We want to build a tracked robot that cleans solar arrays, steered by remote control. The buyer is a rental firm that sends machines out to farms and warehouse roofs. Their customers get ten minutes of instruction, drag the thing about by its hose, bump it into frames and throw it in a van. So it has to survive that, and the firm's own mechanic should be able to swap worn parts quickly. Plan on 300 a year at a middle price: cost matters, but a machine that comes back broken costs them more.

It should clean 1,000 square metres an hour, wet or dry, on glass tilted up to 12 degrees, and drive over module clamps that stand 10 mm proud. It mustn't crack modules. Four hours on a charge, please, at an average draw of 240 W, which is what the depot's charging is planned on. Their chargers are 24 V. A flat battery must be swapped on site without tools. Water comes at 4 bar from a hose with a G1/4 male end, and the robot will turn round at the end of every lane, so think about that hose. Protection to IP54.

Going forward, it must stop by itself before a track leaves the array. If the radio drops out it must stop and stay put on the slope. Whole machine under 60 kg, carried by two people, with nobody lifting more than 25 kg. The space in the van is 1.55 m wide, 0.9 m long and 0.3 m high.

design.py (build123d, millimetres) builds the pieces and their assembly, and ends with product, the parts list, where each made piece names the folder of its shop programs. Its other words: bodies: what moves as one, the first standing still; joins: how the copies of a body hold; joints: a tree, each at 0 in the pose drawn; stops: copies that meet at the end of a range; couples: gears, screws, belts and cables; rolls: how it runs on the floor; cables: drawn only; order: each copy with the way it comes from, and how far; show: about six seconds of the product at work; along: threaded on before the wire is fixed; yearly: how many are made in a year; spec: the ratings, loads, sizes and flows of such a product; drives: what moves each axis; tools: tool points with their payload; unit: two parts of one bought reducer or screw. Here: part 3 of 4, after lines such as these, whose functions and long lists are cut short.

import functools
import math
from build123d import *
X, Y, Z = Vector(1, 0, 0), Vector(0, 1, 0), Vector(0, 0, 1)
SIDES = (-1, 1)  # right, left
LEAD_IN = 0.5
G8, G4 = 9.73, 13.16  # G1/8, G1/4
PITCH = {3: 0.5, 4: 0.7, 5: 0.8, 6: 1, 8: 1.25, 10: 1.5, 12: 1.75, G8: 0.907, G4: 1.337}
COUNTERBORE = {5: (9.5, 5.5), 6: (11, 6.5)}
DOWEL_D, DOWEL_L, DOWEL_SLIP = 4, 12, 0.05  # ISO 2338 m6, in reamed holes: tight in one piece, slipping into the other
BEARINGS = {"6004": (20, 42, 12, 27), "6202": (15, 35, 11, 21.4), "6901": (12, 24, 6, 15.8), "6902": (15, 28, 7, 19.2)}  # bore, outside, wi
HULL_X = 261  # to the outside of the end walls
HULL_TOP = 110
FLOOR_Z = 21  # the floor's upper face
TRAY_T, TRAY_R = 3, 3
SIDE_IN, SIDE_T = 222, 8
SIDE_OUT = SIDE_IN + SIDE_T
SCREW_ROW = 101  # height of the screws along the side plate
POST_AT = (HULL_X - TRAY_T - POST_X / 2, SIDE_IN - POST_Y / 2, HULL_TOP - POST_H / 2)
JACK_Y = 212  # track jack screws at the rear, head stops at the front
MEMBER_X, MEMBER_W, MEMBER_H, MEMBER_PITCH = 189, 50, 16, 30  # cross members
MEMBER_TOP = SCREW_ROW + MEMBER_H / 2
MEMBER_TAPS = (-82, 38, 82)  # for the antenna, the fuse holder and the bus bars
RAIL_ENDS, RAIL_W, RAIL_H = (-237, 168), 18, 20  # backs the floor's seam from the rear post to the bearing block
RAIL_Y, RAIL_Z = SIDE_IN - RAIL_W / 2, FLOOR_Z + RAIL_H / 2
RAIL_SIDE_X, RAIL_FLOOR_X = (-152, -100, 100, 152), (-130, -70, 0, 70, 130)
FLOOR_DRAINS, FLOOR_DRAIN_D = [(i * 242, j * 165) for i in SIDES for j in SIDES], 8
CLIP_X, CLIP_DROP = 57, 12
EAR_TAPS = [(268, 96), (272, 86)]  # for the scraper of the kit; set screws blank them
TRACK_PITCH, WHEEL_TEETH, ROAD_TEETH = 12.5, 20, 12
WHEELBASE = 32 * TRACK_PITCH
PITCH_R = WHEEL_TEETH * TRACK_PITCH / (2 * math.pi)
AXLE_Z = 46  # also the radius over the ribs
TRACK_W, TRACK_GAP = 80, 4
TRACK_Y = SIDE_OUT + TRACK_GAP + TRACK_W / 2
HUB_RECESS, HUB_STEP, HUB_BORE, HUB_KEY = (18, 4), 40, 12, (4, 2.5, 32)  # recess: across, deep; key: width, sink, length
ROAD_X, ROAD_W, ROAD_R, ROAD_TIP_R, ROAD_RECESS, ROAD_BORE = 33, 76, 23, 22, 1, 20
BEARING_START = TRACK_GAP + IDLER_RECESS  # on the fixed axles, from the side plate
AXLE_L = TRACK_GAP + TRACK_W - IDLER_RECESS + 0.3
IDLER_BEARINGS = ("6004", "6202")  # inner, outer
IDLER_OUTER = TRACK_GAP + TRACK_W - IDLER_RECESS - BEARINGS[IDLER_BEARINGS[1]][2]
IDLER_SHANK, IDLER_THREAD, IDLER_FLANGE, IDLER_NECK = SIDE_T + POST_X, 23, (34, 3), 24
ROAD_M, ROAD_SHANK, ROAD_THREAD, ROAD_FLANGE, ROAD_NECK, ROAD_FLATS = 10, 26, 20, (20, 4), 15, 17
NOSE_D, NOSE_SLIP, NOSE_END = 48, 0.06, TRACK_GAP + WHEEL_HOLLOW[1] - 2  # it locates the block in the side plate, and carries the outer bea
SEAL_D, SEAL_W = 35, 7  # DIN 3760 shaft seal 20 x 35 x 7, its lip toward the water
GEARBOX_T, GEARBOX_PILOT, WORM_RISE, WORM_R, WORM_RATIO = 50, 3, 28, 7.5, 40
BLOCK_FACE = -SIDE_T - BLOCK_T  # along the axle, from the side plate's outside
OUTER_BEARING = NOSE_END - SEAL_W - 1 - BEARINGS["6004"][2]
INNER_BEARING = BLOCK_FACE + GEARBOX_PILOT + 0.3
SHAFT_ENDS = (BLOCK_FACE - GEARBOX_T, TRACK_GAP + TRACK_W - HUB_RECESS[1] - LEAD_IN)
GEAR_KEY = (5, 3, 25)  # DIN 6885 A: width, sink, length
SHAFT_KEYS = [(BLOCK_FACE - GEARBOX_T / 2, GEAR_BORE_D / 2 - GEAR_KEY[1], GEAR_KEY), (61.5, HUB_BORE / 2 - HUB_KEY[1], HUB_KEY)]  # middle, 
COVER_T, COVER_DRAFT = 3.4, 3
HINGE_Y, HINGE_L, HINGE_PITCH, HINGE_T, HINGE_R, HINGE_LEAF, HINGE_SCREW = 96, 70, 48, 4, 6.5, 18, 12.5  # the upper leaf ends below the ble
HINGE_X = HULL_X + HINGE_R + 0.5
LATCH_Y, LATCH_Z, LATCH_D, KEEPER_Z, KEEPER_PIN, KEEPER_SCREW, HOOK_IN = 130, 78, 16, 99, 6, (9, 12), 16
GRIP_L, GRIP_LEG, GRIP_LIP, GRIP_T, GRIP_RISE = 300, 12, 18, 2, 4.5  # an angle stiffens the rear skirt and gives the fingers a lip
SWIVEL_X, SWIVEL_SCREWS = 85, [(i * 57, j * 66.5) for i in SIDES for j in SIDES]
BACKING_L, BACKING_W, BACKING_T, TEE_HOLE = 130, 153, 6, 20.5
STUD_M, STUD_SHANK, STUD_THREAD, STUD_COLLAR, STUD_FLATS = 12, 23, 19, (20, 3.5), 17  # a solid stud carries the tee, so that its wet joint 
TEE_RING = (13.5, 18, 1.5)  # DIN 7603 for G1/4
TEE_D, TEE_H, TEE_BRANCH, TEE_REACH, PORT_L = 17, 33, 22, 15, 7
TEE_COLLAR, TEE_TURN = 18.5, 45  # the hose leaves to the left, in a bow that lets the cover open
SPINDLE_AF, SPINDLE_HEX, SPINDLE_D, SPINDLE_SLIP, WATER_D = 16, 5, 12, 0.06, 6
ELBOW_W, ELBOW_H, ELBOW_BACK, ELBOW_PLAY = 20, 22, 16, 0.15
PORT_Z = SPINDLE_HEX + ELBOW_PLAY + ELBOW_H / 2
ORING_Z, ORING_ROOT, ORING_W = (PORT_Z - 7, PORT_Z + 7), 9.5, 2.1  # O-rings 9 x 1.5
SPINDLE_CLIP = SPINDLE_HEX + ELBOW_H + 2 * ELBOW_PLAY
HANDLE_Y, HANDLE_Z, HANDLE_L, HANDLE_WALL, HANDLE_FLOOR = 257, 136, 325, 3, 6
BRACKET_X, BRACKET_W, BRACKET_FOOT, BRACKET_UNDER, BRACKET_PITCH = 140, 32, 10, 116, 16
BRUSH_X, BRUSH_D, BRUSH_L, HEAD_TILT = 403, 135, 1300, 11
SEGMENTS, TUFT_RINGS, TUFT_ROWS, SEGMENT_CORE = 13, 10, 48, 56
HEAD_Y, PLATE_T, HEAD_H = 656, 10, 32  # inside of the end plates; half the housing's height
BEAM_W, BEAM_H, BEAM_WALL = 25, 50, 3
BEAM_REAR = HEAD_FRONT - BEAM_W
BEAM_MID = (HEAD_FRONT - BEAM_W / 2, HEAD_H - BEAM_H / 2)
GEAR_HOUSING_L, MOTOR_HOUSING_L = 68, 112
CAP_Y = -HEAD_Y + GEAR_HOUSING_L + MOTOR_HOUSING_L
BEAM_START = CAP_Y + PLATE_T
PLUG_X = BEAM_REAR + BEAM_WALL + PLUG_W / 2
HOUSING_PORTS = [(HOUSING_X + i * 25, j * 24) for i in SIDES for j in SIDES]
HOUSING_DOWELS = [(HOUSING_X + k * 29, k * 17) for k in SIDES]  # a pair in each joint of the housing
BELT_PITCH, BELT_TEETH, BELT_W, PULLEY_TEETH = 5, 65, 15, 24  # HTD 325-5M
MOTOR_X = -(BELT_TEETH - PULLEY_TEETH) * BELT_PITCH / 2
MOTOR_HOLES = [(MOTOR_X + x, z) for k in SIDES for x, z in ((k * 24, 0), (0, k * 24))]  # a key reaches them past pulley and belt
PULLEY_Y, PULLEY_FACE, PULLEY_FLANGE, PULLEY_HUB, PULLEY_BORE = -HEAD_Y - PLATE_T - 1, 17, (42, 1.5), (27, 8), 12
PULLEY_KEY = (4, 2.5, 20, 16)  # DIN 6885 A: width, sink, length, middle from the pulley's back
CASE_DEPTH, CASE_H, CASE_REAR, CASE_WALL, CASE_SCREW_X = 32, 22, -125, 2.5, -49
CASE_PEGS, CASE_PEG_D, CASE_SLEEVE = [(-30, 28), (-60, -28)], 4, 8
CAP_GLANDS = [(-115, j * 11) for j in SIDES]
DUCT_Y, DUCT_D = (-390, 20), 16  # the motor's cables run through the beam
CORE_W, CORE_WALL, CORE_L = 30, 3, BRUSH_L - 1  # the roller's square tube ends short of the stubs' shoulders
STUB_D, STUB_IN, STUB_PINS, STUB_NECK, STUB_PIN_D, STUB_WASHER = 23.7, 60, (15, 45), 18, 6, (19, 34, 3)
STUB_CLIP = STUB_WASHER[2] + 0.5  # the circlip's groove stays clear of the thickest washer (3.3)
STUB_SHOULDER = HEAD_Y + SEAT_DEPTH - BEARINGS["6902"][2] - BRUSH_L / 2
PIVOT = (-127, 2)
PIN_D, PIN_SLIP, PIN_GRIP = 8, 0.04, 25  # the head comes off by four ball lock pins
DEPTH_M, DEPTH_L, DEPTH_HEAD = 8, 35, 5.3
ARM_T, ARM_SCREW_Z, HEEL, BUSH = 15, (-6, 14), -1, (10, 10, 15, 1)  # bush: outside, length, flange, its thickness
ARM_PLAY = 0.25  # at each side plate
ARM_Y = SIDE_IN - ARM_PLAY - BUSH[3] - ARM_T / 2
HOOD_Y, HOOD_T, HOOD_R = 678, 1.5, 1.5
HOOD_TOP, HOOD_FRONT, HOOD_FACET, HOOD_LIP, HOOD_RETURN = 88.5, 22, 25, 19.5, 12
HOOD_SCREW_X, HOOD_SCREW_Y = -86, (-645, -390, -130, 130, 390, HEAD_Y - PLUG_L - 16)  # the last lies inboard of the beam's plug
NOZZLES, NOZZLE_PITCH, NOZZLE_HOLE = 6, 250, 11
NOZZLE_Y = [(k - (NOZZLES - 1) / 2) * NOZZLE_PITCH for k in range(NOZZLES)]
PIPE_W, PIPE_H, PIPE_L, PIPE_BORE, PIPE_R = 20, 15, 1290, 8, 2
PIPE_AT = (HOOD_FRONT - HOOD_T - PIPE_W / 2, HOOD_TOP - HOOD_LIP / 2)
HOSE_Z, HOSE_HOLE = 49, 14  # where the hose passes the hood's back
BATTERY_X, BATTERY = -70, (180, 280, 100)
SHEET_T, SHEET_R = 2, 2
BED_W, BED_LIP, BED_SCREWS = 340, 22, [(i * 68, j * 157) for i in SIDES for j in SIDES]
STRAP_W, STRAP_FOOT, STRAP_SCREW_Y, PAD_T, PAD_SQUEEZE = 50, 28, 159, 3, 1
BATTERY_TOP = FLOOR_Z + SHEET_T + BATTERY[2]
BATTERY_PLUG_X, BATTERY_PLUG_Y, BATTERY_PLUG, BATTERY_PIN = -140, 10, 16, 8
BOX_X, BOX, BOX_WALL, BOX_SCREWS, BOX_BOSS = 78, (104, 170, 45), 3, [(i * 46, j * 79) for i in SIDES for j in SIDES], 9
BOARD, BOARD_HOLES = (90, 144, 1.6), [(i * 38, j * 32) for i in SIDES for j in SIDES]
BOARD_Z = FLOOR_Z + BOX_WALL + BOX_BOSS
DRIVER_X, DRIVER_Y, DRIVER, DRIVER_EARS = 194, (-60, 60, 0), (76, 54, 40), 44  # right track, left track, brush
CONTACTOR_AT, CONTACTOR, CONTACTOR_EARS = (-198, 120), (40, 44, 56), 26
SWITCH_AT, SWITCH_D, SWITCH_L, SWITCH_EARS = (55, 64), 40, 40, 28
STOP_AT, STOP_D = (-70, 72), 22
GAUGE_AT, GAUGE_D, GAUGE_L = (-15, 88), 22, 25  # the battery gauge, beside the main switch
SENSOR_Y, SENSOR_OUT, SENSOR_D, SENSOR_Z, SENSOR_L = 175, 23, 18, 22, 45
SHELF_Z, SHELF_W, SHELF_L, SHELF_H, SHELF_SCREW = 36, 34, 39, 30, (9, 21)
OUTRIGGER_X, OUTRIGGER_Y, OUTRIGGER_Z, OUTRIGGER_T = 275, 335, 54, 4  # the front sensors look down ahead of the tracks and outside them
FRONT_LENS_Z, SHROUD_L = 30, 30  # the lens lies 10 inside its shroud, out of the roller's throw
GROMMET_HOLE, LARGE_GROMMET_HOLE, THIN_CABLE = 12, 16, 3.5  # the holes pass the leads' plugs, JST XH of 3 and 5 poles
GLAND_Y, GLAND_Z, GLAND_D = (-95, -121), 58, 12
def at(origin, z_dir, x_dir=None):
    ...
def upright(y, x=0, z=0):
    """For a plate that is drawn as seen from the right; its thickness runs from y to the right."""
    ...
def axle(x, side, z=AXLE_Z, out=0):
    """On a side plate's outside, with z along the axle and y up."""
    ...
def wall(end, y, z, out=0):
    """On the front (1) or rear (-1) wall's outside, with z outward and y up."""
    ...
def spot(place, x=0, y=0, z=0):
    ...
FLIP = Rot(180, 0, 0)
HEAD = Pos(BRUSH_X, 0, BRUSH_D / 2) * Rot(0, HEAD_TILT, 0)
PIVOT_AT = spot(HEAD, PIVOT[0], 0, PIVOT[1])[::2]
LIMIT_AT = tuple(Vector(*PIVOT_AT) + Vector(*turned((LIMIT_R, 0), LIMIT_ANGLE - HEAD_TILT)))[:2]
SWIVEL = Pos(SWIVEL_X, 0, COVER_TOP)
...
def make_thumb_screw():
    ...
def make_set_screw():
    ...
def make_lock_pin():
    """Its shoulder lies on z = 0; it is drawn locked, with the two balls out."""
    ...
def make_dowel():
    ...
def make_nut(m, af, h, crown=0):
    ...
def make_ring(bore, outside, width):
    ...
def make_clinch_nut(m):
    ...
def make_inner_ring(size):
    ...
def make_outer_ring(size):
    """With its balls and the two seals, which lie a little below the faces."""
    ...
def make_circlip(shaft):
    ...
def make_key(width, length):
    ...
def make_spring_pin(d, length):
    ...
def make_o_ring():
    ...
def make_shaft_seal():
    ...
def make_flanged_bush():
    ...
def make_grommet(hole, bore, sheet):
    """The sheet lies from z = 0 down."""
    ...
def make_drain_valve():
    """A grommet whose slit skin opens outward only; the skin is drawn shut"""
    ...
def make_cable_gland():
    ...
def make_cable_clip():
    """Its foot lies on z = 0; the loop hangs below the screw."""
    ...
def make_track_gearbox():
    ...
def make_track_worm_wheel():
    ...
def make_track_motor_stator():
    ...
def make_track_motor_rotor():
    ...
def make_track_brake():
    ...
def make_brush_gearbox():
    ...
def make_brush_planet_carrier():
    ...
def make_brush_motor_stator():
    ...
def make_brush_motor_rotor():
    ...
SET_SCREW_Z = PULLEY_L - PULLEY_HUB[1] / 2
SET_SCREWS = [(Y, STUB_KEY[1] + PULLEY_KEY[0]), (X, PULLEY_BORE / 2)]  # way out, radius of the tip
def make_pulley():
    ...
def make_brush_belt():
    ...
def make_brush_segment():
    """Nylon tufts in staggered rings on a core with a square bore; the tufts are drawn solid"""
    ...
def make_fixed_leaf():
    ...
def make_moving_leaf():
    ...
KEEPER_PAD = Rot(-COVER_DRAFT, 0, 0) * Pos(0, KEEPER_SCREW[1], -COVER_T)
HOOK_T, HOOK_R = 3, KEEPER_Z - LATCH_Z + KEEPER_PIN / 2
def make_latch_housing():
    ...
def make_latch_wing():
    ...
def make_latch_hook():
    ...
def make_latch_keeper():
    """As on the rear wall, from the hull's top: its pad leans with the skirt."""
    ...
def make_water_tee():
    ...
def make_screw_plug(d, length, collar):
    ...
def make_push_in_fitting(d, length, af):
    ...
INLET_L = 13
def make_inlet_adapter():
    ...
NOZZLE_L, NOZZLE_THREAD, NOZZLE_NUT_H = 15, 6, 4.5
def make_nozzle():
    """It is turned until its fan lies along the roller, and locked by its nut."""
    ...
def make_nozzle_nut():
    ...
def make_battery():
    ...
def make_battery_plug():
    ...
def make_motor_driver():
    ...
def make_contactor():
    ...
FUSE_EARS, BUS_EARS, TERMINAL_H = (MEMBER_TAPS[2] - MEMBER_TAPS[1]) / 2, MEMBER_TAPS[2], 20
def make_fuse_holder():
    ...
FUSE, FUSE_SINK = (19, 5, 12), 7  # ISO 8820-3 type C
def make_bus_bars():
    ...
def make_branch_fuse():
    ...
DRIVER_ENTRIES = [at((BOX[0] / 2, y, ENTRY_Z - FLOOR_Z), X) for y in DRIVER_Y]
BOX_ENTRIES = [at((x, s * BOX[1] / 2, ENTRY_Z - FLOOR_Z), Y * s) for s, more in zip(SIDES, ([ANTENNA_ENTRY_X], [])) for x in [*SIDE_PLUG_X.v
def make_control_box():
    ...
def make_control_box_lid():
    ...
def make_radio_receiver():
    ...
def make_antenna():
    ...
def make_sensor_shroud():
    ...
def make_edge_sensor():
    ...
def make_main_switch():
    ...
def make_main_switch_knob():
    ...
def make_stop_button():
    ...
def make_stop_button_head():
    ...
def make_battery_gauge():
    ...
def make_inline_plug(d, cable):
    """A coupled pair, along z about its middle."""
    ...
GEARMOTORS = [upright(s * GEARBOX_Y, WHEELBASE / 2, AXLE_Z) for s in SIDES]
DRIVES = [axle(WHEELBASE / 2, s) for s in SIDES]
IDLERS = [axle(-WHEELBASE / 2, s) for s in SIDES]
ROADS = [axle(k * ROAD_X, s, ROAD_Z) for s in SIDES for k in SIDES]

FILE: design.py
ROAD_TURNS = [math.degrees((-s * k * ROAD_X + WHEELBASE / 2) % TRACK_PITCH / (ROAD_TEETH * TRACK_PITCH / (2 * math.pi))) for s in SIDES for k in SIDES]
KEY_FLAT = at((0, 0, 0), Y, Z)
BRUSH_MOTOR = HEAD * upright(-HEAD_Y, MOTOR_X)
ROLLER_ENDS = [HEAD * at((0, s * BRUSH_L / 2, 0), Y * s) for s in SIDES]
PULLEYS = [HEAD * upright(PULLEY_Y), HEAD * upright(PULLEY_Y, MOTOR_X) * Rot(0, 0, 180 / PULLEY_TEETH)]
DRIVE_PLATE, END_PLATE, MOTOR_CAP = HEAD * upright(-HEAD_Y), HEAD * at((0, HEAD_Y, 0), Y), HEAD * upright(BEAM_START)
PIVOTS = [at((PIVOT_AT[0], s * SIDE_IN, PIVOT_AT[1]), Y * -s) for s in SIDES]
PIN_OUT = 0.4 - PIN_GRIP  # from the side plate's outside to a lock pin's shoulder
HOUSING_JOINTS = [HEAD * upright(y) for y in (CAP_Y, CAP_Y - MOTOR_HOUSING_L, -HEAD_Y)]
HINGES = [wall(1, s * HINGE_Y, HULL_TOP, HINGE_X - HULL_X) for s in SIDES]
LATCHES, MAIN_SWITCH, STOP_BUTTON = [wall(-1, s * LATCH_Y, LATCH_Z) for s in SIDES], wall(-1, *SWITCH_AT), wall(-1, *STOP_AT)
GAUGE = wall(-1, *GAUGE_AT)
SHELVES = [Pos(-HULL_X, s * SENSOR_Y, SHELF_Z) * Rot(0, 0, 180) for s in SIDES]
REAR_SENSORS = [Pos(-HULL_X - SENSOR_OUT, s * SENSOR_Y, 0) * Rot(0, 0, 30) for s in SIDES]
FRONT_SENSORS = [Pos(OUTRIGGER_X, s * OUTRIGGER_Y, 0) * Rot(0, 0, 30) for s in SIDES]
ANTENNA = Pos(-MEMBER_X, MEMBER_TAPS[0], MEMBER_TOP)
CONTROL_BOX = Pos(BOX_X, 0, FLOOR_Z)
INLET = SPINDLE * at((-ELBOW_BACK, 0, PORT_Z), -X)
TEE_OUTLET = TEE * Rot(0, 0, TEE_TURN) * at((TEE_REACH, 0, TEE_BRANCH), X)
PIPE = HEAD * Pos(PIPE_AT[0], 0, PIPE_AT[1])
PIPE_INLET = PIPE * at((-PIPE_W / 2, 0, 0), -X)
NOZZLE_PLACES = [HEAD * at((HOOD_FRONT, y, PIPE_AT[1]), X) for y in NOZZLE_Y]
INLINE_PLUGS = [at((332, -146, 169), (0, 0.8, -0.6)), at((311, -118, 130), (0, 1, -0.15))]


def copies(shape, places):
    return [place * shape for place in places]


def along(places, *steps):
    return [place * Pos(0, 0, z) for place in places for z in steps]


def outside(points, out=0):
    """On both side plates, the right one first."""
    return [axle(x, s, z, out) for s in SIDES for x, z in points]


if __name__ == "__main__":
    plate, bearing = Pos(0, 0, PLATE_T), {size: sizes[2] for size, sizes in BEARINGS.items()}
    drive_bearings = along(DRIVES, INNER_BEARING, OUTER_BEARING)
    root_bearings, idler_bearings = along(IDLERS, BEARING_START), along(IDLERS, IDLER_OUTER)
    road_bearings = along(ROADS, BEARING_START, BEARING_START + ROAD_W - 2 * ROAD_RECESS - bearing["6901"])
    roller_bearings = along(ROLLER_ENDS, STUB_SHOULDER)
    assembly = Compound(children=[
        Location() * make_hull_tray(),  # Hull tray-1
        *copies(make_side_plate(), [upright(-SIDE_IN), upright(SIDE_OUT)]),  # Side plate
        *copies(make_front_post(), [Pos(POST_AT[0], s * POST_AT[1], POST_AT[2]) * Rot(90 - 90 * s, 0, 0) for s in SIDES]),  # Front post
        *copies(make_rear_post(), [Pos(-POST_AT[0], s * POST_AT[1], POST_AT[2]) * Rot(90 - 90 * s, 0, 0) for s in SIDES]),  # Rear post
        *copies(make_floor_rail(), [Pos(0, s * RAIL_Y, RAIL_Z) for s in SIDES]),  # Floor rail
        *copies(make_cross_member(), [Pos(end * MEMBER_X, 0, SCREW_ROW) for end in SIDES]),  # Cross member
        *copies(make_cap_screw(6, 16), [wall(*p) for p in WALL_SCREWS]),  # Wall screw
        *copies(make_button_screw(5, 12), [Pos(*p, FLOOR_Z - TRAY_T) * FLIP for p in FLOOR_SCREWS]),  # Floor screw
        *copies(make_button_screw(5, 16), outside(POST_SCREWS)),  # Post screw
        *copies(make_cap_screw(5, 25), [p * FLIP for p in outside([(x, RAIL_Z) for x in RAIL_SIDE_X], -SIDE_T - RAIL_W)]),  # Rail screw
        *copies(make_cap_screw(8, 25), outside(MEMBER_SCREWS)),  # Member screw
        *copies(make_set_screw(), outside(EAR_TAPS)),  # Blanking screw
        *copies(make_clinch_nut(4), [*(Pos(*p, FLOOR_Z - TRAY_T) * FLIP for p in FLOOR_NUTS), *(wall(*p, -TRAY_T) * FLIP for p in SHELF_SCREWS + SWITCH_SCREWS)]),  # Clinch nut
        *copies(make_clinch_nut(5), [*(Pos(*p, FLOOR_Z - TRAY_T) * FLIP for p in STRAP_SCREWS), *(wall(*p, -TRAY_T) * FLIP for p in LEAF_SCREWS)]),  # Large clinch nut
        *copies(make_drain_valve(), [Pos(*p, FLOOR_Z - TRAY_T) * FLIP for p in FLOOR_DRAINS]),  # Drain valve
        *copies(make_bearing_block(), DRIVES),  # Bearing block
        *copies(make_button_screw(5, 16), outside(BLOCK_SCREWS)),  # Block screw
        *copies(make_drive_shaft(), DRIVES),  # Drive shaft
        *copies(make_inner_ring("6004"), drive_bearings),  # Drive bearing inner ring
        *copies(make_outer_ring("6004"), drive_bearings),  # Drive bearing outer ring
        *copies(make_shaft_seal(), along(DRIVES, NOSE_END - SEAL_W)),  # Shaft seal
        *copies(make_key(GEAR_KEY[0], GEAR_KEY[2]), [p * Pos(0, SHAFT_KEYS[0][1], SHAFT_KEYS[0][0]) * KEY_FLAT for p in DRIVES]),  # Gear key
        *copies(make_key(HUB_KEY[0], HUB_KEY[2]), [p * Pos(0, SHAFT_KEYS[1][1], SHAFT_KEYS[1][0]) * KEY_FLAT for p in DRIVES]),  # Wheel key
        *copies(make_track_gearbox(), GEARMOTORS),  # Track gearbox
        *copies(make_track_worm_wheel(), GEARMOTORS),  # Track worm wheel
        *copies(make_track_motor_stator(), GEARMOTORS),  # Track motor stator
        *copies(make_track_motor_rotor(), GEARMOTORS),  # Track motor rotor
        *copies(make_track_brake(), GEARMOTORS),  # Track brake
        *copies(make_cap_screw(5, 60), [p * FLIP for p in outside(GEARBOX_SCREWS, BLOCK_FACE - GEARBOX_T)]),  # Gearbox screw
        *copies(make_drive_wheel(), along(DRIVES, TRACK_GAP)),  # Drive wheel
        *copies(make_ring(5.3, 15, 2), along(DRIVES, SHAFT_ENDS[1] + LEAD_IN)),  # Drive wheel washer
        *copies(make_button_screw(5, 12), along(DRIVES, SHAFT_ENDS[1] + LEAD_IN + 2)),  # Drive wheel screw
        *copies(make_idler_axle(), IDLERS),  # Idler axle
        *copies(make_tension_slider(), [Pos(-WHEELBASE / 2, s * JACK_Y, AXLE_Z) for s in SIDES]),  # Tension slider
        *copies(make_cap_screw(6, 45), [wall(-1, s * JACK_Y, AXLE_Z) for s in SIDES]),  # Jack screw
        *copies(make_idler_wheel(), along(IDLERS, TRACK_GAP)),  # Idler wheel
        *copies(make_inner_ring(IDLER_BEARINGS[0]), root_bearings),  # Idler root bearing inner ring
        *copies(make_outer_ring(IDLER_BEARINGS[0]), root_bearings),  # Idler root bearing outer ring
        *copies(make_inner_ring(IDLER_BEARINGS[1]), idler_bearings),  # Idler bearing inner ring
        *copies(make_outer_ring(IDLER_BEARINGS[1]), idler_bearings),  # Idler bearing outer ring
        *copies(make_ring(6.4, 18, 1.6), along(IDLERS, AXLE_L)),  # Idler washer
        *copies(make_road_axle(), ROADS),  # Road axle
        *copies(make_road_wheel(), [p * Rot(0, 0, -turn) for p, turn in zip(along(ROADS, BEARING_START - ROAD_RECESS), ROAD_TURNS)]),  # Road wheel
        *copies(make_inner_ring("6901"), road_bearings),  # Road bearing inner ring
        *copies(make_outer_ring("6901"), road_bearings),  # Road bearing outer ring
        *copies(make_ring(5.3, 15, 2), along(ROADS, AXLE_L)),  # Road washer
        *copies(make_button_screw(5, 12), along(ROADS, AXLE_L + 2)),  # Road screw
        *copies(make_button_screw(6, 20), along(IDLERS, AXLE_L + 1.6)),  # Axle screw
        *copies(make_track(), [upright(s * TRACK_Y, 0, AXLE_Z) for s in SIDES]),  # Track
        *copies(make_track_cords(), [upright(s * TRACK_Y, 0, AXLE_Z) for s in SIDES]),  # Track cords
        *copies(make_handle_bar(), [Pos(0, s * HANDLE_Y, HANDLE_Z) for s in SIDES]),  # Handle bar
        *copies(make_handle_cap(), [at((end * HANDLE_L / 2, s * HANDLE_Y, HANDLE_Z), X * end, Y * end) for s in SIDES for end in SIDES]),  # Handle cap
        *copies(make_handle_bracket(), [Pos(end * BRACKET_X, s * SIDE_OUT, SCREW_ROW) * Rot(0, 0, 90 - 90 * s) for s in SIDES for end in SIDES]),  # Handle bracket
        *copies(make_cap_screw(5, 30), [Pos(x, s * HANDLE_Y, BRACKET_UNDER) * FLIP for s in SIDES for x in BAR_SCREW_X]),  # Bar screw
        *copies(make_cap_screw(6, 20), outside([(end * BRACKET_X, SCREW_ROW) for end in SIDES], BRACKET_FOOT)),  # Handle screw
        *copies(make_cable_clip(), [p * Rot(0, 180, 0) for p in outside([(CLIP_X, SCREW_ROW)], -SIDE_T)]),  # Cable clip
        *copies(make_button_screw(5, 16), outside([(CLIP_X, SCREW_ROW)])),  # Clip screw
        *copies(make_nut(5, 8, 4.7, 1.5), [p * FLIP for p in outside([(CLIP_X, SCREW_ROW)], -SIDE_T - 1)]),  # Clip nut
        Pos(BATTERY_X, 0, FLOOR_Z) * make_battery_tray(),  # Battery tray-1
        Pos(BATTERY_X, 0, FLOOR_Z + SHEET_T) * make_battery(),  # Battery-1
        *copies(make_battery_plug(), [Pos(BATTERY_PLUG_X, s * BATTERY_PLUG_Y, BATTERY_TOP) for s in SIDES]),  # Battery plug
        Pos(BATTERY_X, 0, FLOOR_Z + SHEET_T) * Rot(0, 0, 90) * make_battery_strap(),  # Battery strap-1
        Pos(BATTERY_X, 0, BATTERY_TOP - PAD_SQUEEZE) * make_battery_pad(),  # Battery pad-1
        *copies(make_thumb_screw(), [Pos(*p, FLOOR_Z + 2 * SHEET_T) for p in STRAP_SCREWS]),  # Thumb screw
        *copies(make_cap_screw(4, 8), [Pos(BATTERY_X + x, y, FLOOR_Z + SHEET_T) for x, y in BED_SCREWS]),  # Tray screw
        *copies(make_motor_driver(), [Pos(DRIVER_X, y, FLOOR_Z) for y in DRIVER_Y]),  # Motor driver
        Pos(*CONTACTOR_AT, FLOOR_Z) * make_contactor(),  # Contactor-1
        *copies(make_cap_screw(4, 10), [Pos(*p, FLOOR_Z + 4) for p in DRIVER_SCREWS + CONTACTOR_SCREWS]),  # Driver screw
        Pos(-MEMBER_X, MEMBER_TAPS[2] - FUSE_EARS, MEMBER_TOP) * Rot(0, 0, 90) * make_fuse_holder(),  # Fuse holder-1
        Pos(MEMBER_X, 0, MEMBER_TOP) * Rot(0, 0, 90) * make_bus_bars(),  # Bus bars-1
        *copies(make_branch_fuse(), [Pos(MEMBER_X, y, MEMBER_TOP + TERMINAL_H - FUSE_SINK) * Rot(0, 0, 90) for y in DRIVER_Y]),  # Branch fuse
        *copies(make_cap_screw(4, 10), [Pos(end * MEMBER_X, MEMBER_TAPS[k], MEMBER_TOP + 4) for end, k in ((-1, 1), (-1, 2), (1, 0), (1, 2))]),  # Terminal screw
        CONTROL_BOX * make_control_box(),  # Control box-1
        CONTROL_BOX * Pos(0, 0, BOX[2]) * make_control_box_lid(),  # Control box lid-1
        *copies(make_cap_screw(4, 55), [CONTROL_BOX * Pos(*p, BOX[2] + BOX_WALL) for p in BOX_SCREWS]),  # Box screw
        Pos(BOX_X, 0, BOARD_Z) * make_controller_board(),  # Controller board-1
        *copies(make_tapping_screw(2.9, 9.5), [Pos(BOX_X + x, y, BOARD_Z + BOARD[2]) for x, y in BOARD_HOLES]),  # Board screw
        CONTROL_BOX * Pos(0, 0, BOX[2]) * make_radio_receiver(),  # Radio receiver-1
        ANTENNA * make_antenna(),  # Antenna-1
        *copies(make_grommet(GROMMET_HOLE, THIN_CABLE + 0.1, BOX_WALL), [*(CONTROL_BOX * p for p in BOX_ENTRIES), *(wall(*p) for p in WALL_ENTRIES)]),  # Cable grommet
        *copies(make_grommet(LARGE_GROMMET_HOLE, THIN_CABLE + 0.1, BOX_WALL), [CONTROL_BOX * p for p in DRIVER_ENTRIES]),  # Large cable grommet
        *copies(make_sensor_bracket(), SHELVES),  # Sensor bracket
        *copies(make_cap_screw(4, 10), [*(wall(*p, TRAY_T) for p in SHELF_SCREWS), *(wall(*p, 4) for p in SWITCH_SCREWS)]),  # Panel screw
        *copies(make_sensor_arm(), [at((OUTRIGGER_X, s * SIDE_OUT, OUTRIGGER_Z), -Z, Y * s) for s in SIDES]),  # Sensor arm
        *copies(make_cap_screw(5, 12), outside(OUTRIGGER_SCREWS, OUTRIGGER_T)),  # Sensor arm screw
        *copies(make_edge_sensor(), along(REAR_SENSORS, SENSOR_Z) + along(FRONT_SENSORS, FRONT_LENS_Z)),  # Edge sensor
        *copies(make_nut(SENSOR_D, 24, 4), along(REAR_SENSORS, SHELF_Z + TRAY_T) + along(FRONT_SENSORS, OUTRIGGER_Z) + along(REAR_SENSORS, SHELF_Z - 4)),  # Sensor nut
        *copies(make_sensor_shroud(), [p * FLIP for p in along(FRONT_SENSORS, OUTRIGGER_Z - OUTRIGGER_T)]),  # Sensor shroud
        MAIN_SWITCH * make_main_switch(),  # Main switch-1
        MAIN_SWITCH * make_main_switch_knob(),  # Main switch knob-1
        STOP_BUTTON * make_stop_button(),  # Emergency stop-1
        STOP_BUTTON * make_stop_button_head(),  # Emergency stop head-1
        STOP_BUTTON * Pos(0, 0, -TRAY_T - 6) * make_ring(STOP_D, 29, 6),  # Emergency stop nut-1
        GAUGE * make_battery_gauge(),  # Battery gauge-1
        GAUGE * Pos(0, 0, -TRAY_T - 6) * make_ring(GAUGE_D, 29, 6),  # Battery gauge nut-1
        *copies(make_cable_gland(), [*(wall(1, y, GLAND_Z) for y in GLAND_Y), *(MOTOR_CAP * Pos(*p) * FLIP for p in CAP_GLANDS)]),  # Cable gland
        *copies(make_nut(GLAND_D, 17, 4), [wall(1, y, GLAND_Z, -TRAY_T) * FLIP for y in GLAND_Y]),  # Gland nut
        INLINE_PLUGS[0] * make_inline_plug(16, 6),  # Brush power plug-1
        INLINE_PLUGS[1] * make_inline_plug(12, 4),  # Brush signal plug-1
        Pos(0, 0, HULL_TOP) * make_cover_gasket(),  # Cover gasket-1
        Location() * make_cover(),  # Cover-1
        *copies(make_fixed_leaf(), HINGES),  # Hinge fixed leaf
        *copies(make_moving_leaf(), [p * Rot(-COVER_DRAFT, 0, 0) for p in HINGES]),  # Hinge moving leaf
        *copies(make_button_screw(5, 12), [wall(*p, HINGE_T) for p in LEAF_SCREWS]),  # Hinge foot screw
        *copies(make_button_screw(5, 16), along(LEAF_PLACES, HINGE_T)),  # Hinge screw
        *copies(make_ring(5.3, 10, 1), along(LEAF_PLACES, -COVER_T - 1)),  # Hinge washer
        *copies(make_nut(5, 8, 4.7, 1.5), [p * FLIP for p in along(LEAF_PLACES, -COVER_T - 1)]),  # Hinge nut
        *copies(make_latch_housing(), LATCHES),  # Latch housing
        *copies(make_latch_wing(), LATCHES),  # Latch wing
        *copies(make_nut(LATCH_D, 20, 4), [p * FLIP for p in along(LATCHES, -TRAY_T)]),  # Latch nut
        *copies(make_latch_hook(), along(LATCHES, -HOOK_IN - HOOK_T)),  # Latch hook
        *copies(make_button_screw(4, 8), [p * FLIP for p in along(LATCHES, -HOOK_IN - HOOK_T)]),  # Latch screw
        *copies(make_latch_keeper(), [wall(-1, s * LATCH_Y, HULL_TOP) for s in SIDES]),  # Latch keeper
        skirt(-1, 0, GRIP_RISE) * make_cover_grip(),  # Cover grip-1
        *copies(make_cap_screw(4, 12), along(KEEPER_PLACES, GRIP_T)),  # Keeper screw
        STUD * Pos(0, 0, -BACKING_T) * make_backing_plate(),  # Backing plate-1
        *copies(make_ring(5.3, 10, 1), [SWIVEL * Pos(*p) for p in SWIVEL_SCREWS]),  # Backing washer
        *copies(make_cap_screw(5, 12), [SWIVEL * Pos(*p, 1) for p in SWIVEL_SCREWS]),  # Backing screw
        STUD * make_tee_stud(),  # Tee stud-1
        STUD * Pos(0, 0, -BACKING_T) * FLIP * make_nut(STUD_M, NUT_AF[STUD_M], 10.8, 3.6),  # Stud nut-1
        STUD * Pos(0, 0, STUD_COLLAR[1]) * make_ring(*TEE_RING),  # Tee sealing ring-1
        TEE * Rot(0, 0, TEE_TURN) * make_water_tee(),  # Water tee-1
        TEE_OUTLET * make_push_in_fitting(G4, PORT_L, 16),  # Tee fitting-1
        SPINDLE * make_swivel_spindle(),  # Swivel spindle-1
        *copies(make_o_ring(), along([SPINDLE], *ORING_Z)),  # Swivel O-ring
        SPINDLE * Pos(0, 0, SPINDLE_HEX + ELBOW_PLAY) * make_swivel_elbow(),  # Swivel elbow-1
        SPINDLE * Pos(0, 0, SPINDLE_CLIP) * make_circlip(12),  # Swivel circlip-1
        INLET * make_inlet_adapter(),  # Inlet adapter-1
        HEAD * Pos(BEAM_MID[0], 0, BEAM_MID[1]) * make_head_beam(),  # Head beam-1
        *copies(make_beam_plug(), [HEAD * Pos(PLUG_X, BEAM_START, BEAM_MID[1]), HEAD * Pos(PLUG_X, HEAD_Y, BEAM_MID[1]) * FLIP]),  # Beam plug
        *copies(make_cap_screw(6, 16), [HEAD * at((BEAM_REAR, y, BEAM_MID[1]), -X) for y in PLUG_SCREW_Y]),  # Beam screw
        *copies(make_cap_screw(6, 16), [p * Pos(x, up * z, PLATE_T - COUNTERBORE[6][1]) for p, up in ((MOTOR_CAP, 1), (END_PLATE, -1)) for x, z in PLUG_SCREWS]),  # Plug screw
        *copies(make_dowel(), [HEAD * upright(y + DOWEL_L / 2, *p) for y in (BEAM_START, HEAD_Y) for p in PLUG_DOWELS]),  # Plug dowel
        *copies(make_dowel(), [joint * Pos(*p, -DOWEL_L / 2) for joint in HOUSING_JOINTS for p in HOUSING_DOWELS]),  # Housing dowel
        *copies(make_head_arm(), [HEAD * upright(s * ARM_Y + ARM_T / 2, *PIVOT) for s in SIDES]),  # Head arm
        *copies(make_cap_screw(6, 16), [HEAD * at((BEAM_REAR + BEAM_WALL, y, z), X) for y, z in ARM_SCREWS]),  # Arm screw
        *copies(make_flanged_bush(), [p * FLIP for p in along(PIVOTS, ARM_PLAY + BUSH[3])]),  # Pivot bush
        *copies(make_lock_pin(), [p * FLIP for p in outside([PIVOT_AT], PIN_OUT)]),  # Pivot pin
        *copies(make_lock_pin(), [p * FLIP for p in outside([LIMIT_AT], PIN_OUT)]),  # Limit pin
        *copies(make_hex_bolt(DEPTH_M, DEPTH_L, DEPTH_HEAD), [at((PIVOT_AT[0] + HEEL - DEPTH_HEAD, s * JACK_Y, AXLE_Z), X, Z) for s in SIDES]),  # Depth screw
        *copies(make_nut(DEPTH_M, NUT_AF[DEPTH_M], 4), [wall(1, s * JACK_Y, AXLE_Z) for s in SIDES]),  # Depth nut
        MOTOR_CAP * make_motor_cap(),  # Motor cap-1
        HEAD * upright(CAP_Y) * make_motor_housing(),  # Motor housing-1
        HEAD * upright(CAP_Y - MOTOR_HOUSING_L) * make_gear_housing(),  # Gear housing-1
        *copies(make_cap_screw(5, 16), [MOTOR_CAP * Pos(*p, COUNTERBORE[5][1]) * FLIP for p in HOUSING_PORTS]),  # Cap screw
        DRIVE_PLATE * make_drive_plate(),  # Drive plate-1
        *copies(make_cap_screw(5, 85), [DRIVE_PLATE * Pos(*p, PLATE_T - COUNTERBORE[5][1]) for p in HOUSING_PORTS]),  # Housing screw
        *copies(make_cap_screw(5, 12), [DRIVE_PLATE * Pos(*p, PLATE_T - COUNTERBORE[5][1]) for p in MOTOR_HOLES]),  # Motor screw
        BRUSH_MOTOR * make_brush_gearbox(),  # Brush gearbox-1
        BRUSH_MOTOR * Rot(0, 0, 180 / PULLEY_TEETH) * make_brush_planet_carrier(),  # Brush planet carrier-1
        BRUSH_MOTOR * make_brush_motor_stator(),  # Brush motor stator-1
        BRUSH_MOTOR * make_brush_motor_rotor(),  # Brush motor rotor-1
        END_PLATE * make_end_plate(),  # End plate-1
        HEAD * upright(0) * make_roller_tube(),  # Roller tube-1
        ROLLER_ENDS[0] * make_drive_stub(),  # Drive stub-1

        ROLLER_ENDS[1] * make_idle_stub(),  # Idle stub-1
        *copies(make_spring_pin(STUB_PIN_D, CORE_W), [HEAD * at((-CORE_W / 2, y, 0), X) for y in CORE_PIN_Z]),  # Stub pin
        *copies(make_brush_segment(), [HEAD * upright(BRUSH_L * ((k + 1) / SEGMENTS - 0.5)) for k in range(SEGMENTS)]),  # Brush segment
        *copies(make_ring(*STUB_WASHER), ROLLER_ENDS),  # Roller washer
        *copies(make_circlip(18), along(ROLLER_ENDS, STUB_CLIP)),  # Roller circlip
        *copies(make_inner_ring("6902"), roller_bearings),  # Roller bearing inner ring
        *copies(make_outer_ring("6902"), roller_bearings),  # Roller bearing outer ring
        *copies(make_circlip(15), [p * Pos(0, 0, z) for p, z in zip(ROLLER_ENDS, (STUB_BEARING_END, IDLE_CLIP))]),  # Bearing circlip
        ROLLER_ENDS[0] * Pos(0, STUB_KEY[1], STUB_KEY[0]) * KEY_FLAT * make_key(PULLEY_KEY[0], PULLEY_KEY[2]),  # Pulley key-1
        *copies(make_pulley(), PULLEYS),  # Pulley
        *copies(make_set_screw(), [p * at(way * (r + 5) + Z * SET_SCREW_Z, way, Z) for p in PULLEYS for way, r in SET_SCREWS]),  # Pulley screw
        PULLEYS[0] * Pos(0, 0, PULLEY_FLANGE[1] + PULLEY_FACE / 2) * make_brush_belt(),  # Brush belt-1
        DRIVE_PLATE * plate * make_side_case(),  # Side case-1
        DRIVE_PLATE * plate * Pos(CASE_SCREW_X, 0, 0) * make_ring(6.2, CASE_SLEEVE, CASE_DEPTH),  # Case sleeve-1
        DRIVE_PLATE * plate * Pos(CASE_SCREW_X, 0, CASE_DEPTH) * make_ring(6.4, 12, 1.6),  # Case washer-1
        DRIVE_PLATE * plate * Pos(CASE_SCREW_X, 0, CASE_DEPTH + 1.6) * make_button_screw(6, 40),  # Case screw-1
        *copies(make_grommet(DUCT_D, 12, BEAM_WALL), [HEAD * at((BEAM_REAR, y, BEAM_MID[1]), -X) for y in DUCT_Y]),  # Duct grommet
        HEAD * make_hood(),  # Hood-1
        HEAD * Pos(HOOD_SCREW_X, HOOD_SCREW_Y[0], HEAD_H + HOOD_T) * make_button_screw(4, 8),  # Hood end screw-1
        *copies(make_tapping_screw(4.2, 9.5), [HEAD * Pos(HOOD_SCREW_X, y, HEAD_H + HOOD_T) for y in HOOD_SCREW_Y[1:]]),  # Hood screw
        HEAD * at((HOOD_BACK, 0, HOSE_Z), -X) * make_grommet(HOSE_HOLE, 11, HOOD_T),  # Hose grommet-1
        PIPE * make_spray_pipe(),  # Spray pipe-1
        *copies(make_screw_plug(G8, 8, 14), [PIPE * at((0, s * PIPE_L / 2, 0), Y * s) for s in SIDES]),  # Pipe plug
        PIPE_INLET * make_push_in_fitting(G8, 6, 14),  # Pipe fitting-1
        *copies(make_nozzle(), NOZZLE_PLACES),  # Nozzle
        *copies(make_nozzle_nut(), NOZZLE_PLACES),  # Nozzle nut
    ])


def named(piece, *numbers):
    return [f"{piece}-{k}" for k in numbers or (1,)]


def span(piece, first, last):
    return named(piece, *range(first, last + 1))


def half(piece, count, side):
    """The copies on one side, of count a side; the right ones come first."""
    return span(piece, 1, count) if side < 0 else span(piece, count + 1, 2 * count)


def put(names, way=None, travel=60, **more):
    step = {"put": named(names) if isinstance(names, str) and names[0] != "@" else [names] if isinstance(names, str) else names, **more}
    return {**step, "from": [round(v, 4) for v in way], "travel": travel} if way else step


def made(piece, material, finish, **more):
    return {piece: {"folder": piece.lower().replace(" ", "_"), "material": material, "finish": finish, **more}}


def bought(name, *pieces, **more):
    return {piece: {"bought": name, **more} for piece in pieces}


def unit(name, finish, material, grams, **threads):
    """One bought unit: grams for each of its pieces."""
    return {piece: {"bought": name, "finish": finish, "material": material, "grams": g, **({"threads": threads[piece]} if piece in threads else {})} for piece, g in grams.items()}


def thread(male, d, start, end, pitch=None):
    start, end = ((0, 0, p) if isinstance(p, (int, float)) else p for p in (start, end))
    return {"male": male, "d": d, "pitch": pitch or PITCH[d], "from": list(start), "to": list(end)}


def threads_of(holes):
    return [thread(False, h["tap"], h["at"], tuple(Vector(h["at"]) + Vector(h["along"]) * h["tap_depth"]), h.get("pitch")) for h in holes if "tap" in h]


def hinge(name, on, point, axis, **more):
    return {"name": name, "type": "hinge", "on": on, "moves": name, "at": list(point), "axis": list(axis), **more}


def cable(d, finish, *corners, bend=3.2):
    """Straight runs between rounded corners; a corner is a point on the hull, (body, point) or (body, point, radius)."""
    corners = [c if isinstance(c[0], str) else ("hull", c) for c in corners]
    points = [Vector(c[1]) for c in corners]
    ways = [(b - a).normalized() for a, b in zip(points, points[1:])]
    through = [(corners[0][0], points[0], ways[0])]
    for (body, _, *radius), p, before, after in zip(corners[1:], points[1:], ways, ways[1:]):
        reach = max([bend * d, *radius]) * math.tan(math.radians(before.get_angle(after)) / 2)
        through += [(body, p - before * reach, before), (body, p + after * reach, after)] if reach > 0.01 else [(body, p, after)]
    through.append((corners[-1][0], points[-1], ways[-1]))
    return {"d": d, "finish": finish, "through": [[body, [round(v, 2) for v in p], [round(v, 4) for v in way]] for body, p, way in through]}


def driven(distance):
    return {"roll": distance, **{f"{NAME[s]} track": round(math.degrees(distance / PITCH_R)) for s in SIDES}}


def on_head(x, y, z):
    return "head", spot(HEAD, x, y, z)


NAME = {-1: "right", 1: "left"}
ROAD_NAMES = [f"{NAME[s]} {end} road wheel" for s in SIDES for end in ("rear", "front")]
AHEAD, ABOVE = Plane(HEAD).x_dir, Plane(HEAD).z_dir
ALUMINIUM, EXTRUDED, SHEET, STAINLESS = "aluminium 6061-T6", "aluminium 6063-T6", "aluminium 5052-H32", "stainless steel 303"
BLACK, ANODISED, MATT, NYLON, STEEL, NICKEL = "#17171a paint", "black anodised", "#333336 paint", "#242427 plastic", "stainless steel", "nickel"
BLACK_WIRE, RED_WIRE, GREY_WIRE = "black rubber", "#b3241c plastic", "#55585c plastic"
GROMMET = {"material": "rubber EPDM", "finish": "black rubber", "flexible": True}
TRACK_MOTOR = "brushless motor 24 V 150 W 3200 rpm with Hall encoder, spring brake 1 N m and hollow-shaft worm gearbox 40:1"
BRUSH_GEARMOTOR = "brushless motor 24 V 150 W 3000 rpm with Hall encoder and planetary gearbox 10:1, IP65"
# Machine screws that go into tapped holes have a nylon locking patch, except the thumb screws
# Sealant is not drawn: it lies in the pipe threads, under the bearing blocks and floor rails, between tray and side plates, in the floor's clinch nuts,
#   on the faced ends of the brush motor's housings and in the hood's end screw
SCREWS = {
    "ISO4762 M4x8": ["Tray screw"], "ISO4762 M4x10": ["Driver screw", "Terminal screw", "Panel screw"], "ISO4762 M4x12": ["Keeper screw"], "ISO4762 M4x55": ["Box screw"],
    "ISO4762 M5x12": ["Motor screw", "Backing screw", "Sensor arm screw"], "ISO4762 M5x16": ["Cap screw"], "ISO4762 M5x25": ["Rail screw"], "ISO4762 M5x30": ["Bar screw"],
    "ISO4762 M5x60": ["Gearbox screw"], "ISO4762 M5x85": ["Housing screw"], "ISO4762 M6x16": ["Wall screw", "Beam screw", "Plug screw", "Arm screw"],
    "ISO4762 M6x45": ["Jack screw"], "ISO4762 M8x25": ["Member screw"], "ISO7380 M4x8": ["Latch screw", "Hood end screw"], "ISO7380 M5x12": ["Floor screw", "Drive wheel screw", "Road screw", "Hinge foot screw"],
    "ISO7380 M5x16": ["Post screw", "Block screw", "Clip screw", "Hinge screw"], "ISO7380 M6x20": ["Axle screw"], "ISO4762 M6x20": ["Handle screw"], "ISO2338 4x12": ["Plug dowel", "Housing dowel"],
    "ISO7380 M6x40": ["Case screw"], "ISO4017 M8x35": ["Depth screw"], "ISO4026 M5x5": ["Pulley screw", "Blanking screw"], "TAPPING 2.9x9.5": ["Board screw"], "TAPPING 4.2x9.5": ["Hood screw"],
    "ISO7040 M5": ["Clip nut", "Hinge nut"], "ISO7040 M12": ["Stud nut"], "ISO4035 M8": ["Depth nut"], "ISO7089 M5": ["Hinge washer", "Backing washer"], "ISO7089 M6": ["Case washer"],
    "CLINCH M4": ["Clinch nut"], "CLINCH M5": ["Large clinch nut"],
    **{f"BEARING {size}": [f"{use} bearing {ring} ring" for use in uses for ring in ("inner", "outer")]
       for size, uses in {"6004": ("Drive", "Idler root"), "6202": ("Idler",), "6901": ("Road",), "6902": ("Roller",)}.items()},
}

PIECES = {
    **made("Hull tray", SHEET, BLACK),
    **made("Side plate", ALUMINIUM, ANODISED),
    **made("Front post", ALUMINIUM, "aluminium"),
    **made("Rear post", ALUMINIUM, "aluminium"),
    **made("Floor rail", ALUMINIUM, "aluminium", threads=threads_of(RAIL_HOLES)),
    **made("Cross member", ALUMINIUM, "aluminium"),
    **made("Bearing block", ALUMINIUM, ANODISED),
    **made("Drive shaft", STAINLESS, STEEL),
    **made("Drive wheel", EXTRUDED, ANODISED),
    **made("Idler axle", STAINLESS, STEEL, threads=[thread(True, 12, -IDLER_SHANK, IDLER_THREAD - IDLER_SHANK)]),
    **made("Tension slider", ALUMINIUM, "aluminium", threads=threads_of(SLIDER_HOLES)),
    **made("Idler wheel", EXTRUDED, ANODISED),
    **made("Road axle", STAINLESS, STEEL, threads=[thread(True, ROAD_M, -ROAD_SHANK, ROAD_THREAD - ROAD_SHANK)]),
    **made("Road wheel", EXTRUDED, ANODISED),
    **made("Track", "rubber EPDM", "black rubber"),
    **made("Handle bar", EXTRUDED, ANODISED),
    **made("Handle cap", "ABS", NYLON),
    **made("Handle bracket", EXTRUDED, ANODISED),
    **made("Battery tray", SHEET, "aluminium"),
    **made("Battery strap", SHEET, "aluminium"),
    **made("Battery pad", "foam", "black foam"),
    **made("Controller board", "FR4", "green plastic"),
    **made("Sensor bracket", SHEET, BLACK),
    **made("Sensor arm", SHEET, BLACK),
    **made("Cover gasket", "foam", "black foam"),
    **made("Cover", "ABS", "#6a6f7a paint"),
    **made("Backing plate", ALUMINIUM, "aluminium"),
    **made("Cover grip", EXTRUDED, ANODISED),
    **made("Tee stud", STAINLESS, STEEL, threads=[thread(True, STUD_M, -STUD_SHANK, STUD_THREAD - STUD_SHANK), thread(True, G4, STUD_TOP, sum(STUD_RELIEF[1:]))]),
    **made("Swivel spindle", "brass C360", NICKEL, threads=[thread(True, G4, -PORT_L, -SPINDLE_RELIEF[1])]),
    **made("Swivel elbow", "brass C360", NICKEL, threads=threads_of(ELBOW_PORT)),
    **made("Head beam", ALUMINIUM, ANODISED),
    **made("Beam plug", ALUMINIUM, "aluminium"),
    **made("Head arm", ALUMINIUM, ANODISED),
    **made("Motor cap", ALUMINIUM, MATT),
    **made("Motor housing", EXTRUDED, MATT),
    **made("Gear housing", EXTRUDED, MATT),
    **made("Drive plate", ALUMINIUM, MATT),
    **made("End plate", ALUMINIUM, MATT),
    **made("Roller tube", ALUMINIUM, "aluminium"),
    **made("Drive stub", STAINLESS, STEEL),
    **made("Idle stub", STAINLESS, STEEL),
    **made("Side case", "ABS", "#343438 plastic"),
    **made("Hood", "stainless steel 304", STEEL),
    **made("Spray pipe", EXTRUDED, "aluminium", threads=threads_of(PIPE_HOLES)),
    **{piece: {"bought": name, "finish": STEEL} for name, pieces in SCREWS.items() for piece in pieces},
    **unit(TRACK_MOTOR, "aluminium", "aluminium", {"Track gearbox": 850, "Track motor stator": 1250, "Track brake": 450}),
    **unit(TRACK_MOTOR, "steel", "steel", {"Track worm wheel": 230, "Track motor rotor": 520}),
    **unit(BRUSH_GEARMOTOR, "steel", "steel", {"Brush gearbox": 560, "Brush planet carrier": 380, "Brush motor stator": 1250, "Brush motor rotor": 430},
           **{"Brush gearbox": [thread(False, 5, (x - MOTOR_X, z, 0), (x - MOTOR_X, z, -10)) for x, z in MOTOR_HOLES]}),
    **unit("endless open-weave band of 36 aramid tension cords, rubberised, 1050 x 80 x 1.2", "black rubber", "aramid fabric", {"Track cords": 60}),
    **unit("shaft seal DIN 3760 A 20 x 35 x 7", "black rubber", "rubber NBR", {"Shaft seal": 8}),
    **unit("parallel key DIN 6885 A 5 x 5 x 25", STEEL, STEEL, {"Gear key": 5}),
    **unit("parallel key DIN 6885 A 4 x 4 x 32", STEEL, STEEL, {"Wheel key": 4}),
    **unit("parallel key DIN 6885 A 4 x 4 x 20", STEEL, STEEL, {"Pulley key": 2}),
    **unit("thick washer DIN 7349 M5", STEEL, STEEL, {"Drive wheel washer": 2.5, "Road washer": 2.5}),
    **unit("large washer ISO 7093 M6", STEEL, STEEL, {"Idler washer": 3}),
    **unit("spacer sleeve 6.2 x 8 x 32", STEEL, STEEL, {"Case sleeve": 5}),
    **unit("slotted spring pin ISO 8752 6 x 30", STEEL, "stainless spring steel 301", {"Stub pin": 4}),
    **unit("plain washer 19 x 34 x 3", STEEL, STEEL, {"Roller washer": 15}),
    **unit("shaft circlip DIN 471 12 x 1", STEEL, "spring steel", {"Swivel circlip": 0.5}),
    **unit("shaft circlip DIN 471 15 x 1", STEEL, "spring steel", {"Bearing circlip": 0.7}),
    **unit("shaft circlip DIN 471 18 x 1.2", STEEL, "spring steel", {"Roller circlip": 1.1}),
    **unit("knurled thumb screw DIN 464 M5 x 10", STEEL, STEEL, {"Thumb screw": 15}, **{"Thumb screw": [thread(True, 5, 0, -10)]}),
    **unit("ball lock pin 8 x 25, round handle, stainless, 28 kN double shear", STEEL, "stainless steel 304", {"Pivot pin": 26, "Limit pin": 26}),
    **unit("flanged plain bush 8 x 10 x 10", "#55585c plastic", "acetal (POM)", {"Pivot bush": 0.6}),
    **unit("timing pulley HTD 24-5M-15, bore 12 with keyway", "aluminium", "aluminium", {"Pulley": 60},
           Pulley=[thread(False, 5, tuple(way * PULLEY_BORE / 2 + Z * SET_SCREW_Z), tuple(way * PULLEY_HUB[0] / 2 + Z * SET_SCREW_Z)) for way, _ in SET_SCREWS]),
    **unit("timing belt HTD 325-5M-15", "black rubber", "rubber CR", {"Brush belt": 20}),
    **bought("roller brush segment 135 x 100, nylon bristles 0.3 on a PP core, square bore 30", "Brush segment", finish="#0d0d0f plastic", material="PA6", grams=290),
    **unit("torque hinge 70 x 36, 3 N m", BLACK, "zinc", {"Hinge fixed leaf": 60, "Hinge moving leaf": 45}),
    **unit("quarter-turn wing latch with hook and keeper", BLACK, "zinc", {"Latch housing": 18, "Latch wing": 22, "Latch nut": 4, "Latch hook": 12, "Latch keeper": 22}, **{
        "Latch housing": [thread(True, LATCH_D, 0, 0.3 - HOOK_IN, 1)], "Latch nut": [thread(False, LATCH_D, 0, 4, 1)], "Latch wing": [thread(False, 4, 0.2 - HOOK_IN - HOOK_T, 13 - HOOK_IN - HOOK_T)],
        "Latch keeper": [thread(False, 4, spot(KEEPER_PAD, k * KEEPER_SCREW[0]), spot(KEEPER_PAD, k * KEEPER_SCREW[0], 0, -8)) for k in SIDES]}),
    **unit("female tee G1/4, nickel-plated brass", NICKEL, "brass", {"Water tee": 45}, **{"Water tee": [
        thread(False, G4, 0, PORT_L + 1), thread(False, G4, TEE_H, TEE_H - PORT_L - 1), thread(False, G4, (TEE_REACH, 0, TEE_BRANCH), (TEE_REACH - PORT_L - 1, 0, TEE_BRANCH))]}),
    **unit("flat sealing ring DIN 7603 13.5 x 18 x 1.5, aluminium, for G1/4", "aluminium", "aluminium", {"Tee sealing ring": 0.5}),
    **unit("screw plug DIN 908 G1/8", NICKEL, "brass", {"Pipe plug": 7}, **{"Pipe plug": [thread(True, G8, 0, -8)]}),
    **unit("push-in fitting G1/4 for 8 mm hose", NICKEL, "brass", {"Tee fitting": 20}, **{"Tee fitting": [thread(True, G4, 0, -PORT_L)]}),
    **unit("push-in fitting G1/8 for 8 mm hose", NICKEL, "brass", {"Pipe fitting": 16}, **{"Pipe fitting": [thread(True, G8, 0, -6)]}),
    **unit("adapter G1/8 male to G1/4 female", NICKEL, "brass", {"Inlet adapter": 16}, **{"Inlet adapter": [thread(True, G8, 0, -4.5), thread(False, G4, INLET_L, 3)]}),
    **unit("flat fan nozzle G1/8, long thread, 110 degrees", STEEL, STEEL, {"Nozzle": 9}, Nozzle=[thread(True, G8, NOZZLE_THREAD, -7)]),
    **unit("flanged lock nut G1/8", STEEL, STEEL, {"Nozzle nut": 3}, **{"Nozzle nut": [thread(False, G8, 0, NOZZLE_NUT_H)]}),
    **bought("ORING 9x1.5", "Swivel O-ring", material="rubber NBR"),
    **unit("lithium-ion battery pack 24 V 45 Ah with protection board (BMS), thermistor and two lifting loops", "#2d5fa8 plastic", "ABS", {"Battery": 8000}),
    **unit("coded battery plug, one pole, 60 A", "#d8a81c plastic", "PA6", {"Battery plug": 14}),
    **unit("brushless motor driver 24 V 15 A with Hall inputs", "#30343a paint", "aluminium", {"Motor driver": 260}),
    **unit("contactor 50 A, coil 24 V", NYLON, "PA6", {"Contactor": 210}),
    **unit("covered two-way fuse holder with blade fuses 40 A and 5 A", NYLON, "PA6", {"Fuse holder": 45}),
    **unit("covered twin bus bars 100 A with three fused outlets", NYLON, "PA6", {"Bus bars": 190}),
    **unit("blade fuse 15 A 32 V", "#2d5fa8 plastic", "PA6", {"Branch fuse": 1.5}),
    **unit("sealed enclosure 170 x 104 x 48 with lid", "#c9cbc8 plastic", "PC", {"Control box": 150, "Control box lid": 60}),
    **unit("radio receiver 2.4 GHz 5 V with serial output and antenna socket", NYLON, "ABS", {"Radio receiver": 8}),
    **unit("stub antenna 2.4 GHz with M4 stud and coaxial lead", NYLON, "ABS", {"Antenna": 6}, Antenna=[thread(True, 4, 0, -6)]),
    **unit("infrared edge sensor M18, 5 V, NPN", NYLON, "ABS", {"Edge sensor": 25}, **{"Edge sensor": [thread(True, SENSOR_D, 0, SENSOR_L - 5, 1)]}),
    **unit("thin nut M18 x 1", NYLON, "PA6", {"Sensor nut": 1}, **{"Sensor nut": [thread(False, SENSOR_D, 0, 4, 1)]}),
    **unit("lens shroud M18 x 1, 30 long", NYLON, "PA6", {"Sensor shroud": 5}, **{"Sensor shroud": [thread(False, SENSOR_D, 0, SHROUD_L, 1)]}),
    **unit("rotary main switch with detent, 2 poles 24 V 50 A", NYLON, "PA6", {"Main switch": 110}),
    **unit("rotary main switch with detent, 2 poles 24 V 50 A", "#b3241c plastic", "PA6", {"Main switch knob": 10}),
    **unit("latching emergency stop button 22 mm, 24 V 5 A", NYLON, "PA6", {"Emergency stop": 35, "Emergency stop nut": 2}, **{
        "Emergency stop": [thread(True, STOP_D, 0, -13, 1)], "Emergency stop nut": [thread(False, STOP_D, 0, 6, 1)]}),
    **unit("latching emergency stop button 22 mm, 24 V 5 A", "#b3241c plastic", "PA6", {"Emergency stop head": 10}),
    **unit("panel battery gauge 22 mm for 24 V lithium packs, with charge display and 85 dB low-charge sounder, IP65", NYLON, "PC", {"Battery gauge": 18, "Battery gauge nut": 2}, **{
        "Battery gauge": [thread(True, GAUGE_D, 0, -13, 1)], "Battery gauge nut": [thread(False, GAUGE_D, 0, 6, 1)]}),
    **unit("cable gland M12 x 1.5, long thread", NYLON, "PA6", {"Cable gland": 4}, **{"Cable gland": [thread(True, GLAND_D, 0, -PLATE_T, 1.5)]}),
    **unit("gland lock nut M12 x 1.5", NYLON, "PA6", {"Gland nut": 1}, **{"Gland nut": [thread(False, GLAND_D, 0, 4, 1.5)]}),
    **unit("sealed in-line plug and socket with screw terminals, 3 poles 15 A", NYLON, "PA6", {"Brush power plug": 14}),
    **unit("sealed in-line plug and socket with screw terminals, 5 poles 2 A", NYLON, "PA6", {"Brush signal plug": 8}),
    **unit("nylon P-clip 6.5", NYLON, "PA6", {"Cable clip": 1}),
    **bought("split rubber grommet 12 x 3.5, 3 mm panel", "Cable grommet", **GROMMET, grams=0.9),
    **bought("split rubber grommet 16 x 3.5, 3 mm panel", "Large cable grommet", **GROMMET, grams=1.5),
    **bought("snap-in rubber drain valve for an 8 mm hole, 3 mm panel", "Drain valve", **GROMMET, grams=0.3),
    **bought("rubber grommet 16 x 12, 3 mm panel", "Duct grommet", **GROMMET, grams=1),
    **bought("rubber grommet 14 x 11, 1.5 mm panel", "Hose grommet", **GROMMET, grams=0.7),
}

ROLLER = [
    "Roller tube-1", "Drive stub-1", "Idle stub-1", *span("Stub pin", 1, 4), *span("Brush segment", 1, SEGMENTS), *named("Roller washer", 1, 2), *named("Roller circlip", 1, 2),
    *named("Roller bearing inner ring", 1, 2), *named("Bearing circlip", 1, 2), "Pulley key-1", "Pulley-1", *named("Pulley screw", 1, 2),
]
BODIES = {
    "hull": ["Hull tray-1"],
    **{f"{NAME[s]} track": [
        *(name for piece in ("Drive shaft", "Gear key", "Wheel key", "Track worm wheel", "Drive wheel", "Drive wheel washer", "Drive wheel screw") for name in half(piece, 1, s)),
        *half("Drive bearing inner ring", 2, s)] for s in SIDES},
    **{f"{NAME[s]} rotor": half("Track motor rotor", 1, s) for s in SIDES},
    **{f"{NAME[s]} idler": [*half("Idler wheel", 1, s), *half("Idler root bearing outer ring", 1, s), *half("Idler bearing outer ring", 1, s)] for s in SIDES},
    **{name: [f"Road wheel-{k}", *named("Road bearing outer ring", 2 * k - 1, 2 * k)] for k, name in enumerate(ROAD_NAMES, 1)},
    "head": [name for piece, count in {
        "Head beam": 1, "Beam plug": 2, "Beam screw": 4, "Plug screw": 4, "Head arm": 2, "Arm screw": 4, "Pivot bush": 2, "Plug dowel": 4, "Housing dowel": 6, "Motor cap": 1, "Motor housing": 1,
        "Gear housing": 1, "Cap screw": 4, "Drive plate": 1, "Housing screw": 4, "Motor screw": 4, "Brush gearbox": 1, "Brush motor stator": 1, "End plate": 1,
        "Roller bearing outer ring": 2, "Brush belt": 1, "Side case": 1, "Case sleeve": 1, "Case washer": 1, "Case screw": 1, "Duct grommet": 2, "Hood": 1, "Hood end screw": 1, "Hood screw": len(HOOD_SCREW_Y) - 1,
        "Hose grommet": 1, "Spray pipe": 1, "Pipe plug": 2, "Pipe fitting": 1, "Nozzle": NOZZLES, "Nozzle nut": NOZZLES, "Brush power plug": 1, "Brush signal plug": 1,  # the plugs hang in their cables
    }.items() for name in span(piece, 1, count)] + named("Cable gland", 3, 4),
    "brush": ROLLER,
    "brush pulley": ["Brush planet carrier-1", "Pulley-2", *named("Pulley screw", 3, 4)],
    "brush rotor": ["Brush motor rotor-1"],
    "cover": [
        "Cover-1", *named("Hinge moving leaf", 1, 2), *span("Hinge screw", 1, 4), *span("Hinge washer", 1, 4), *span("Hinge nut", 1, 4), *named("Latch keeper", 1, 2),
        "Cover grip-1", *span("Keeper screw", 1, 4), "Backing plate-1", *span("Backing washer", 1, 4), *span("Backing screw", 1, 4),
        "Tee stud-1", "Stud nut-1", "Tee sealing ring-1", "Water tee-1", "Tee fitting-1", "Swivel spindle-1", *named("Swivel O-ring", 1, 2), "Swivel circlip-1"],
    "swivel": ["Swivel elbow-1", "Inlet adapter-1"],
    **{f"{NAME[s]} latch": [f"Latch {part}-{k}" for part in ("wing", "hook", "screw")] for k, s in enumerate(SIDES, 1)},
    "main switch": ["Main switch knob-1"],
    "emergency stop": ["Emergency stop head-1"],
}


def rings(use, *numbers):
    return [*named(f"{use} bearing inner ring", *numbers), *named(f"{use} bearing outer ring", *numbers)]


def side_steps(s):
    """One side plate with its drive and its handle."""
    out, k = Y * s, (s + 3) // 2
    return [
        {"group": f"{NAME[s]} shaft", "steps": [put(named("Drive shaft", k)), put(rings("Drive", 2 * k - 1), -out, 80), put(rings("Drive", 2 * k), out, 110), put(named("Gear key", k), Z, 20)]},
        {"group": f"{NAME[s]} handle", "steps": [
            put(named("Handle bar", k)), put(named("Handle cap", 2 * k - 1), -X, 20), put(named("Handle cap", 2 * k), X, 20),
            put(half("Handle bracket", 2, s), -Z, 20), put(half("Bar screw", 4, s), -Z, 40)]},
        {"group": f"{NAME[s]} side", "steps": [
            put(named("Side plate", k)), put(half("Blanking screw", len(EAR_TAPS), s), out, 15), put(named("Floor rail", k), -out, 20), put(half("Rail screw", 4, s), -out, 35), put(named("Bearing block", k), -out, 50), put(half("Block screw", 4, s), out, 25),
            put(f"@{NAME[s]} shaft", -out, 140), put(named("Shaft seal", k), out, 70),
            put([f"{piece}-{k}" for piece in ("Track gearbox", "Track worm wheel", "Track motor stator", "Track motor rotor", "Track brake")], -out, 70),
            put(half("Gearbox screw", 4, s), -out, 70), put(f"@{NAME[s]} handle", out, 30), put(half("Handle screw", 2, s), out, 50),
            put(named("Clip screw", k), out, 25), put(named("Cable clip", k), -out, 20), put(named("Clip nut", k), -out, 20)]},
        put(f"@{NAME[s]} side", out, 130), put(half("Post screw", len(POST_SCREWS), s), out, 25), put(half("Floor screw", len(SEAM_SCREWS), s), -Z, 20),
    ]
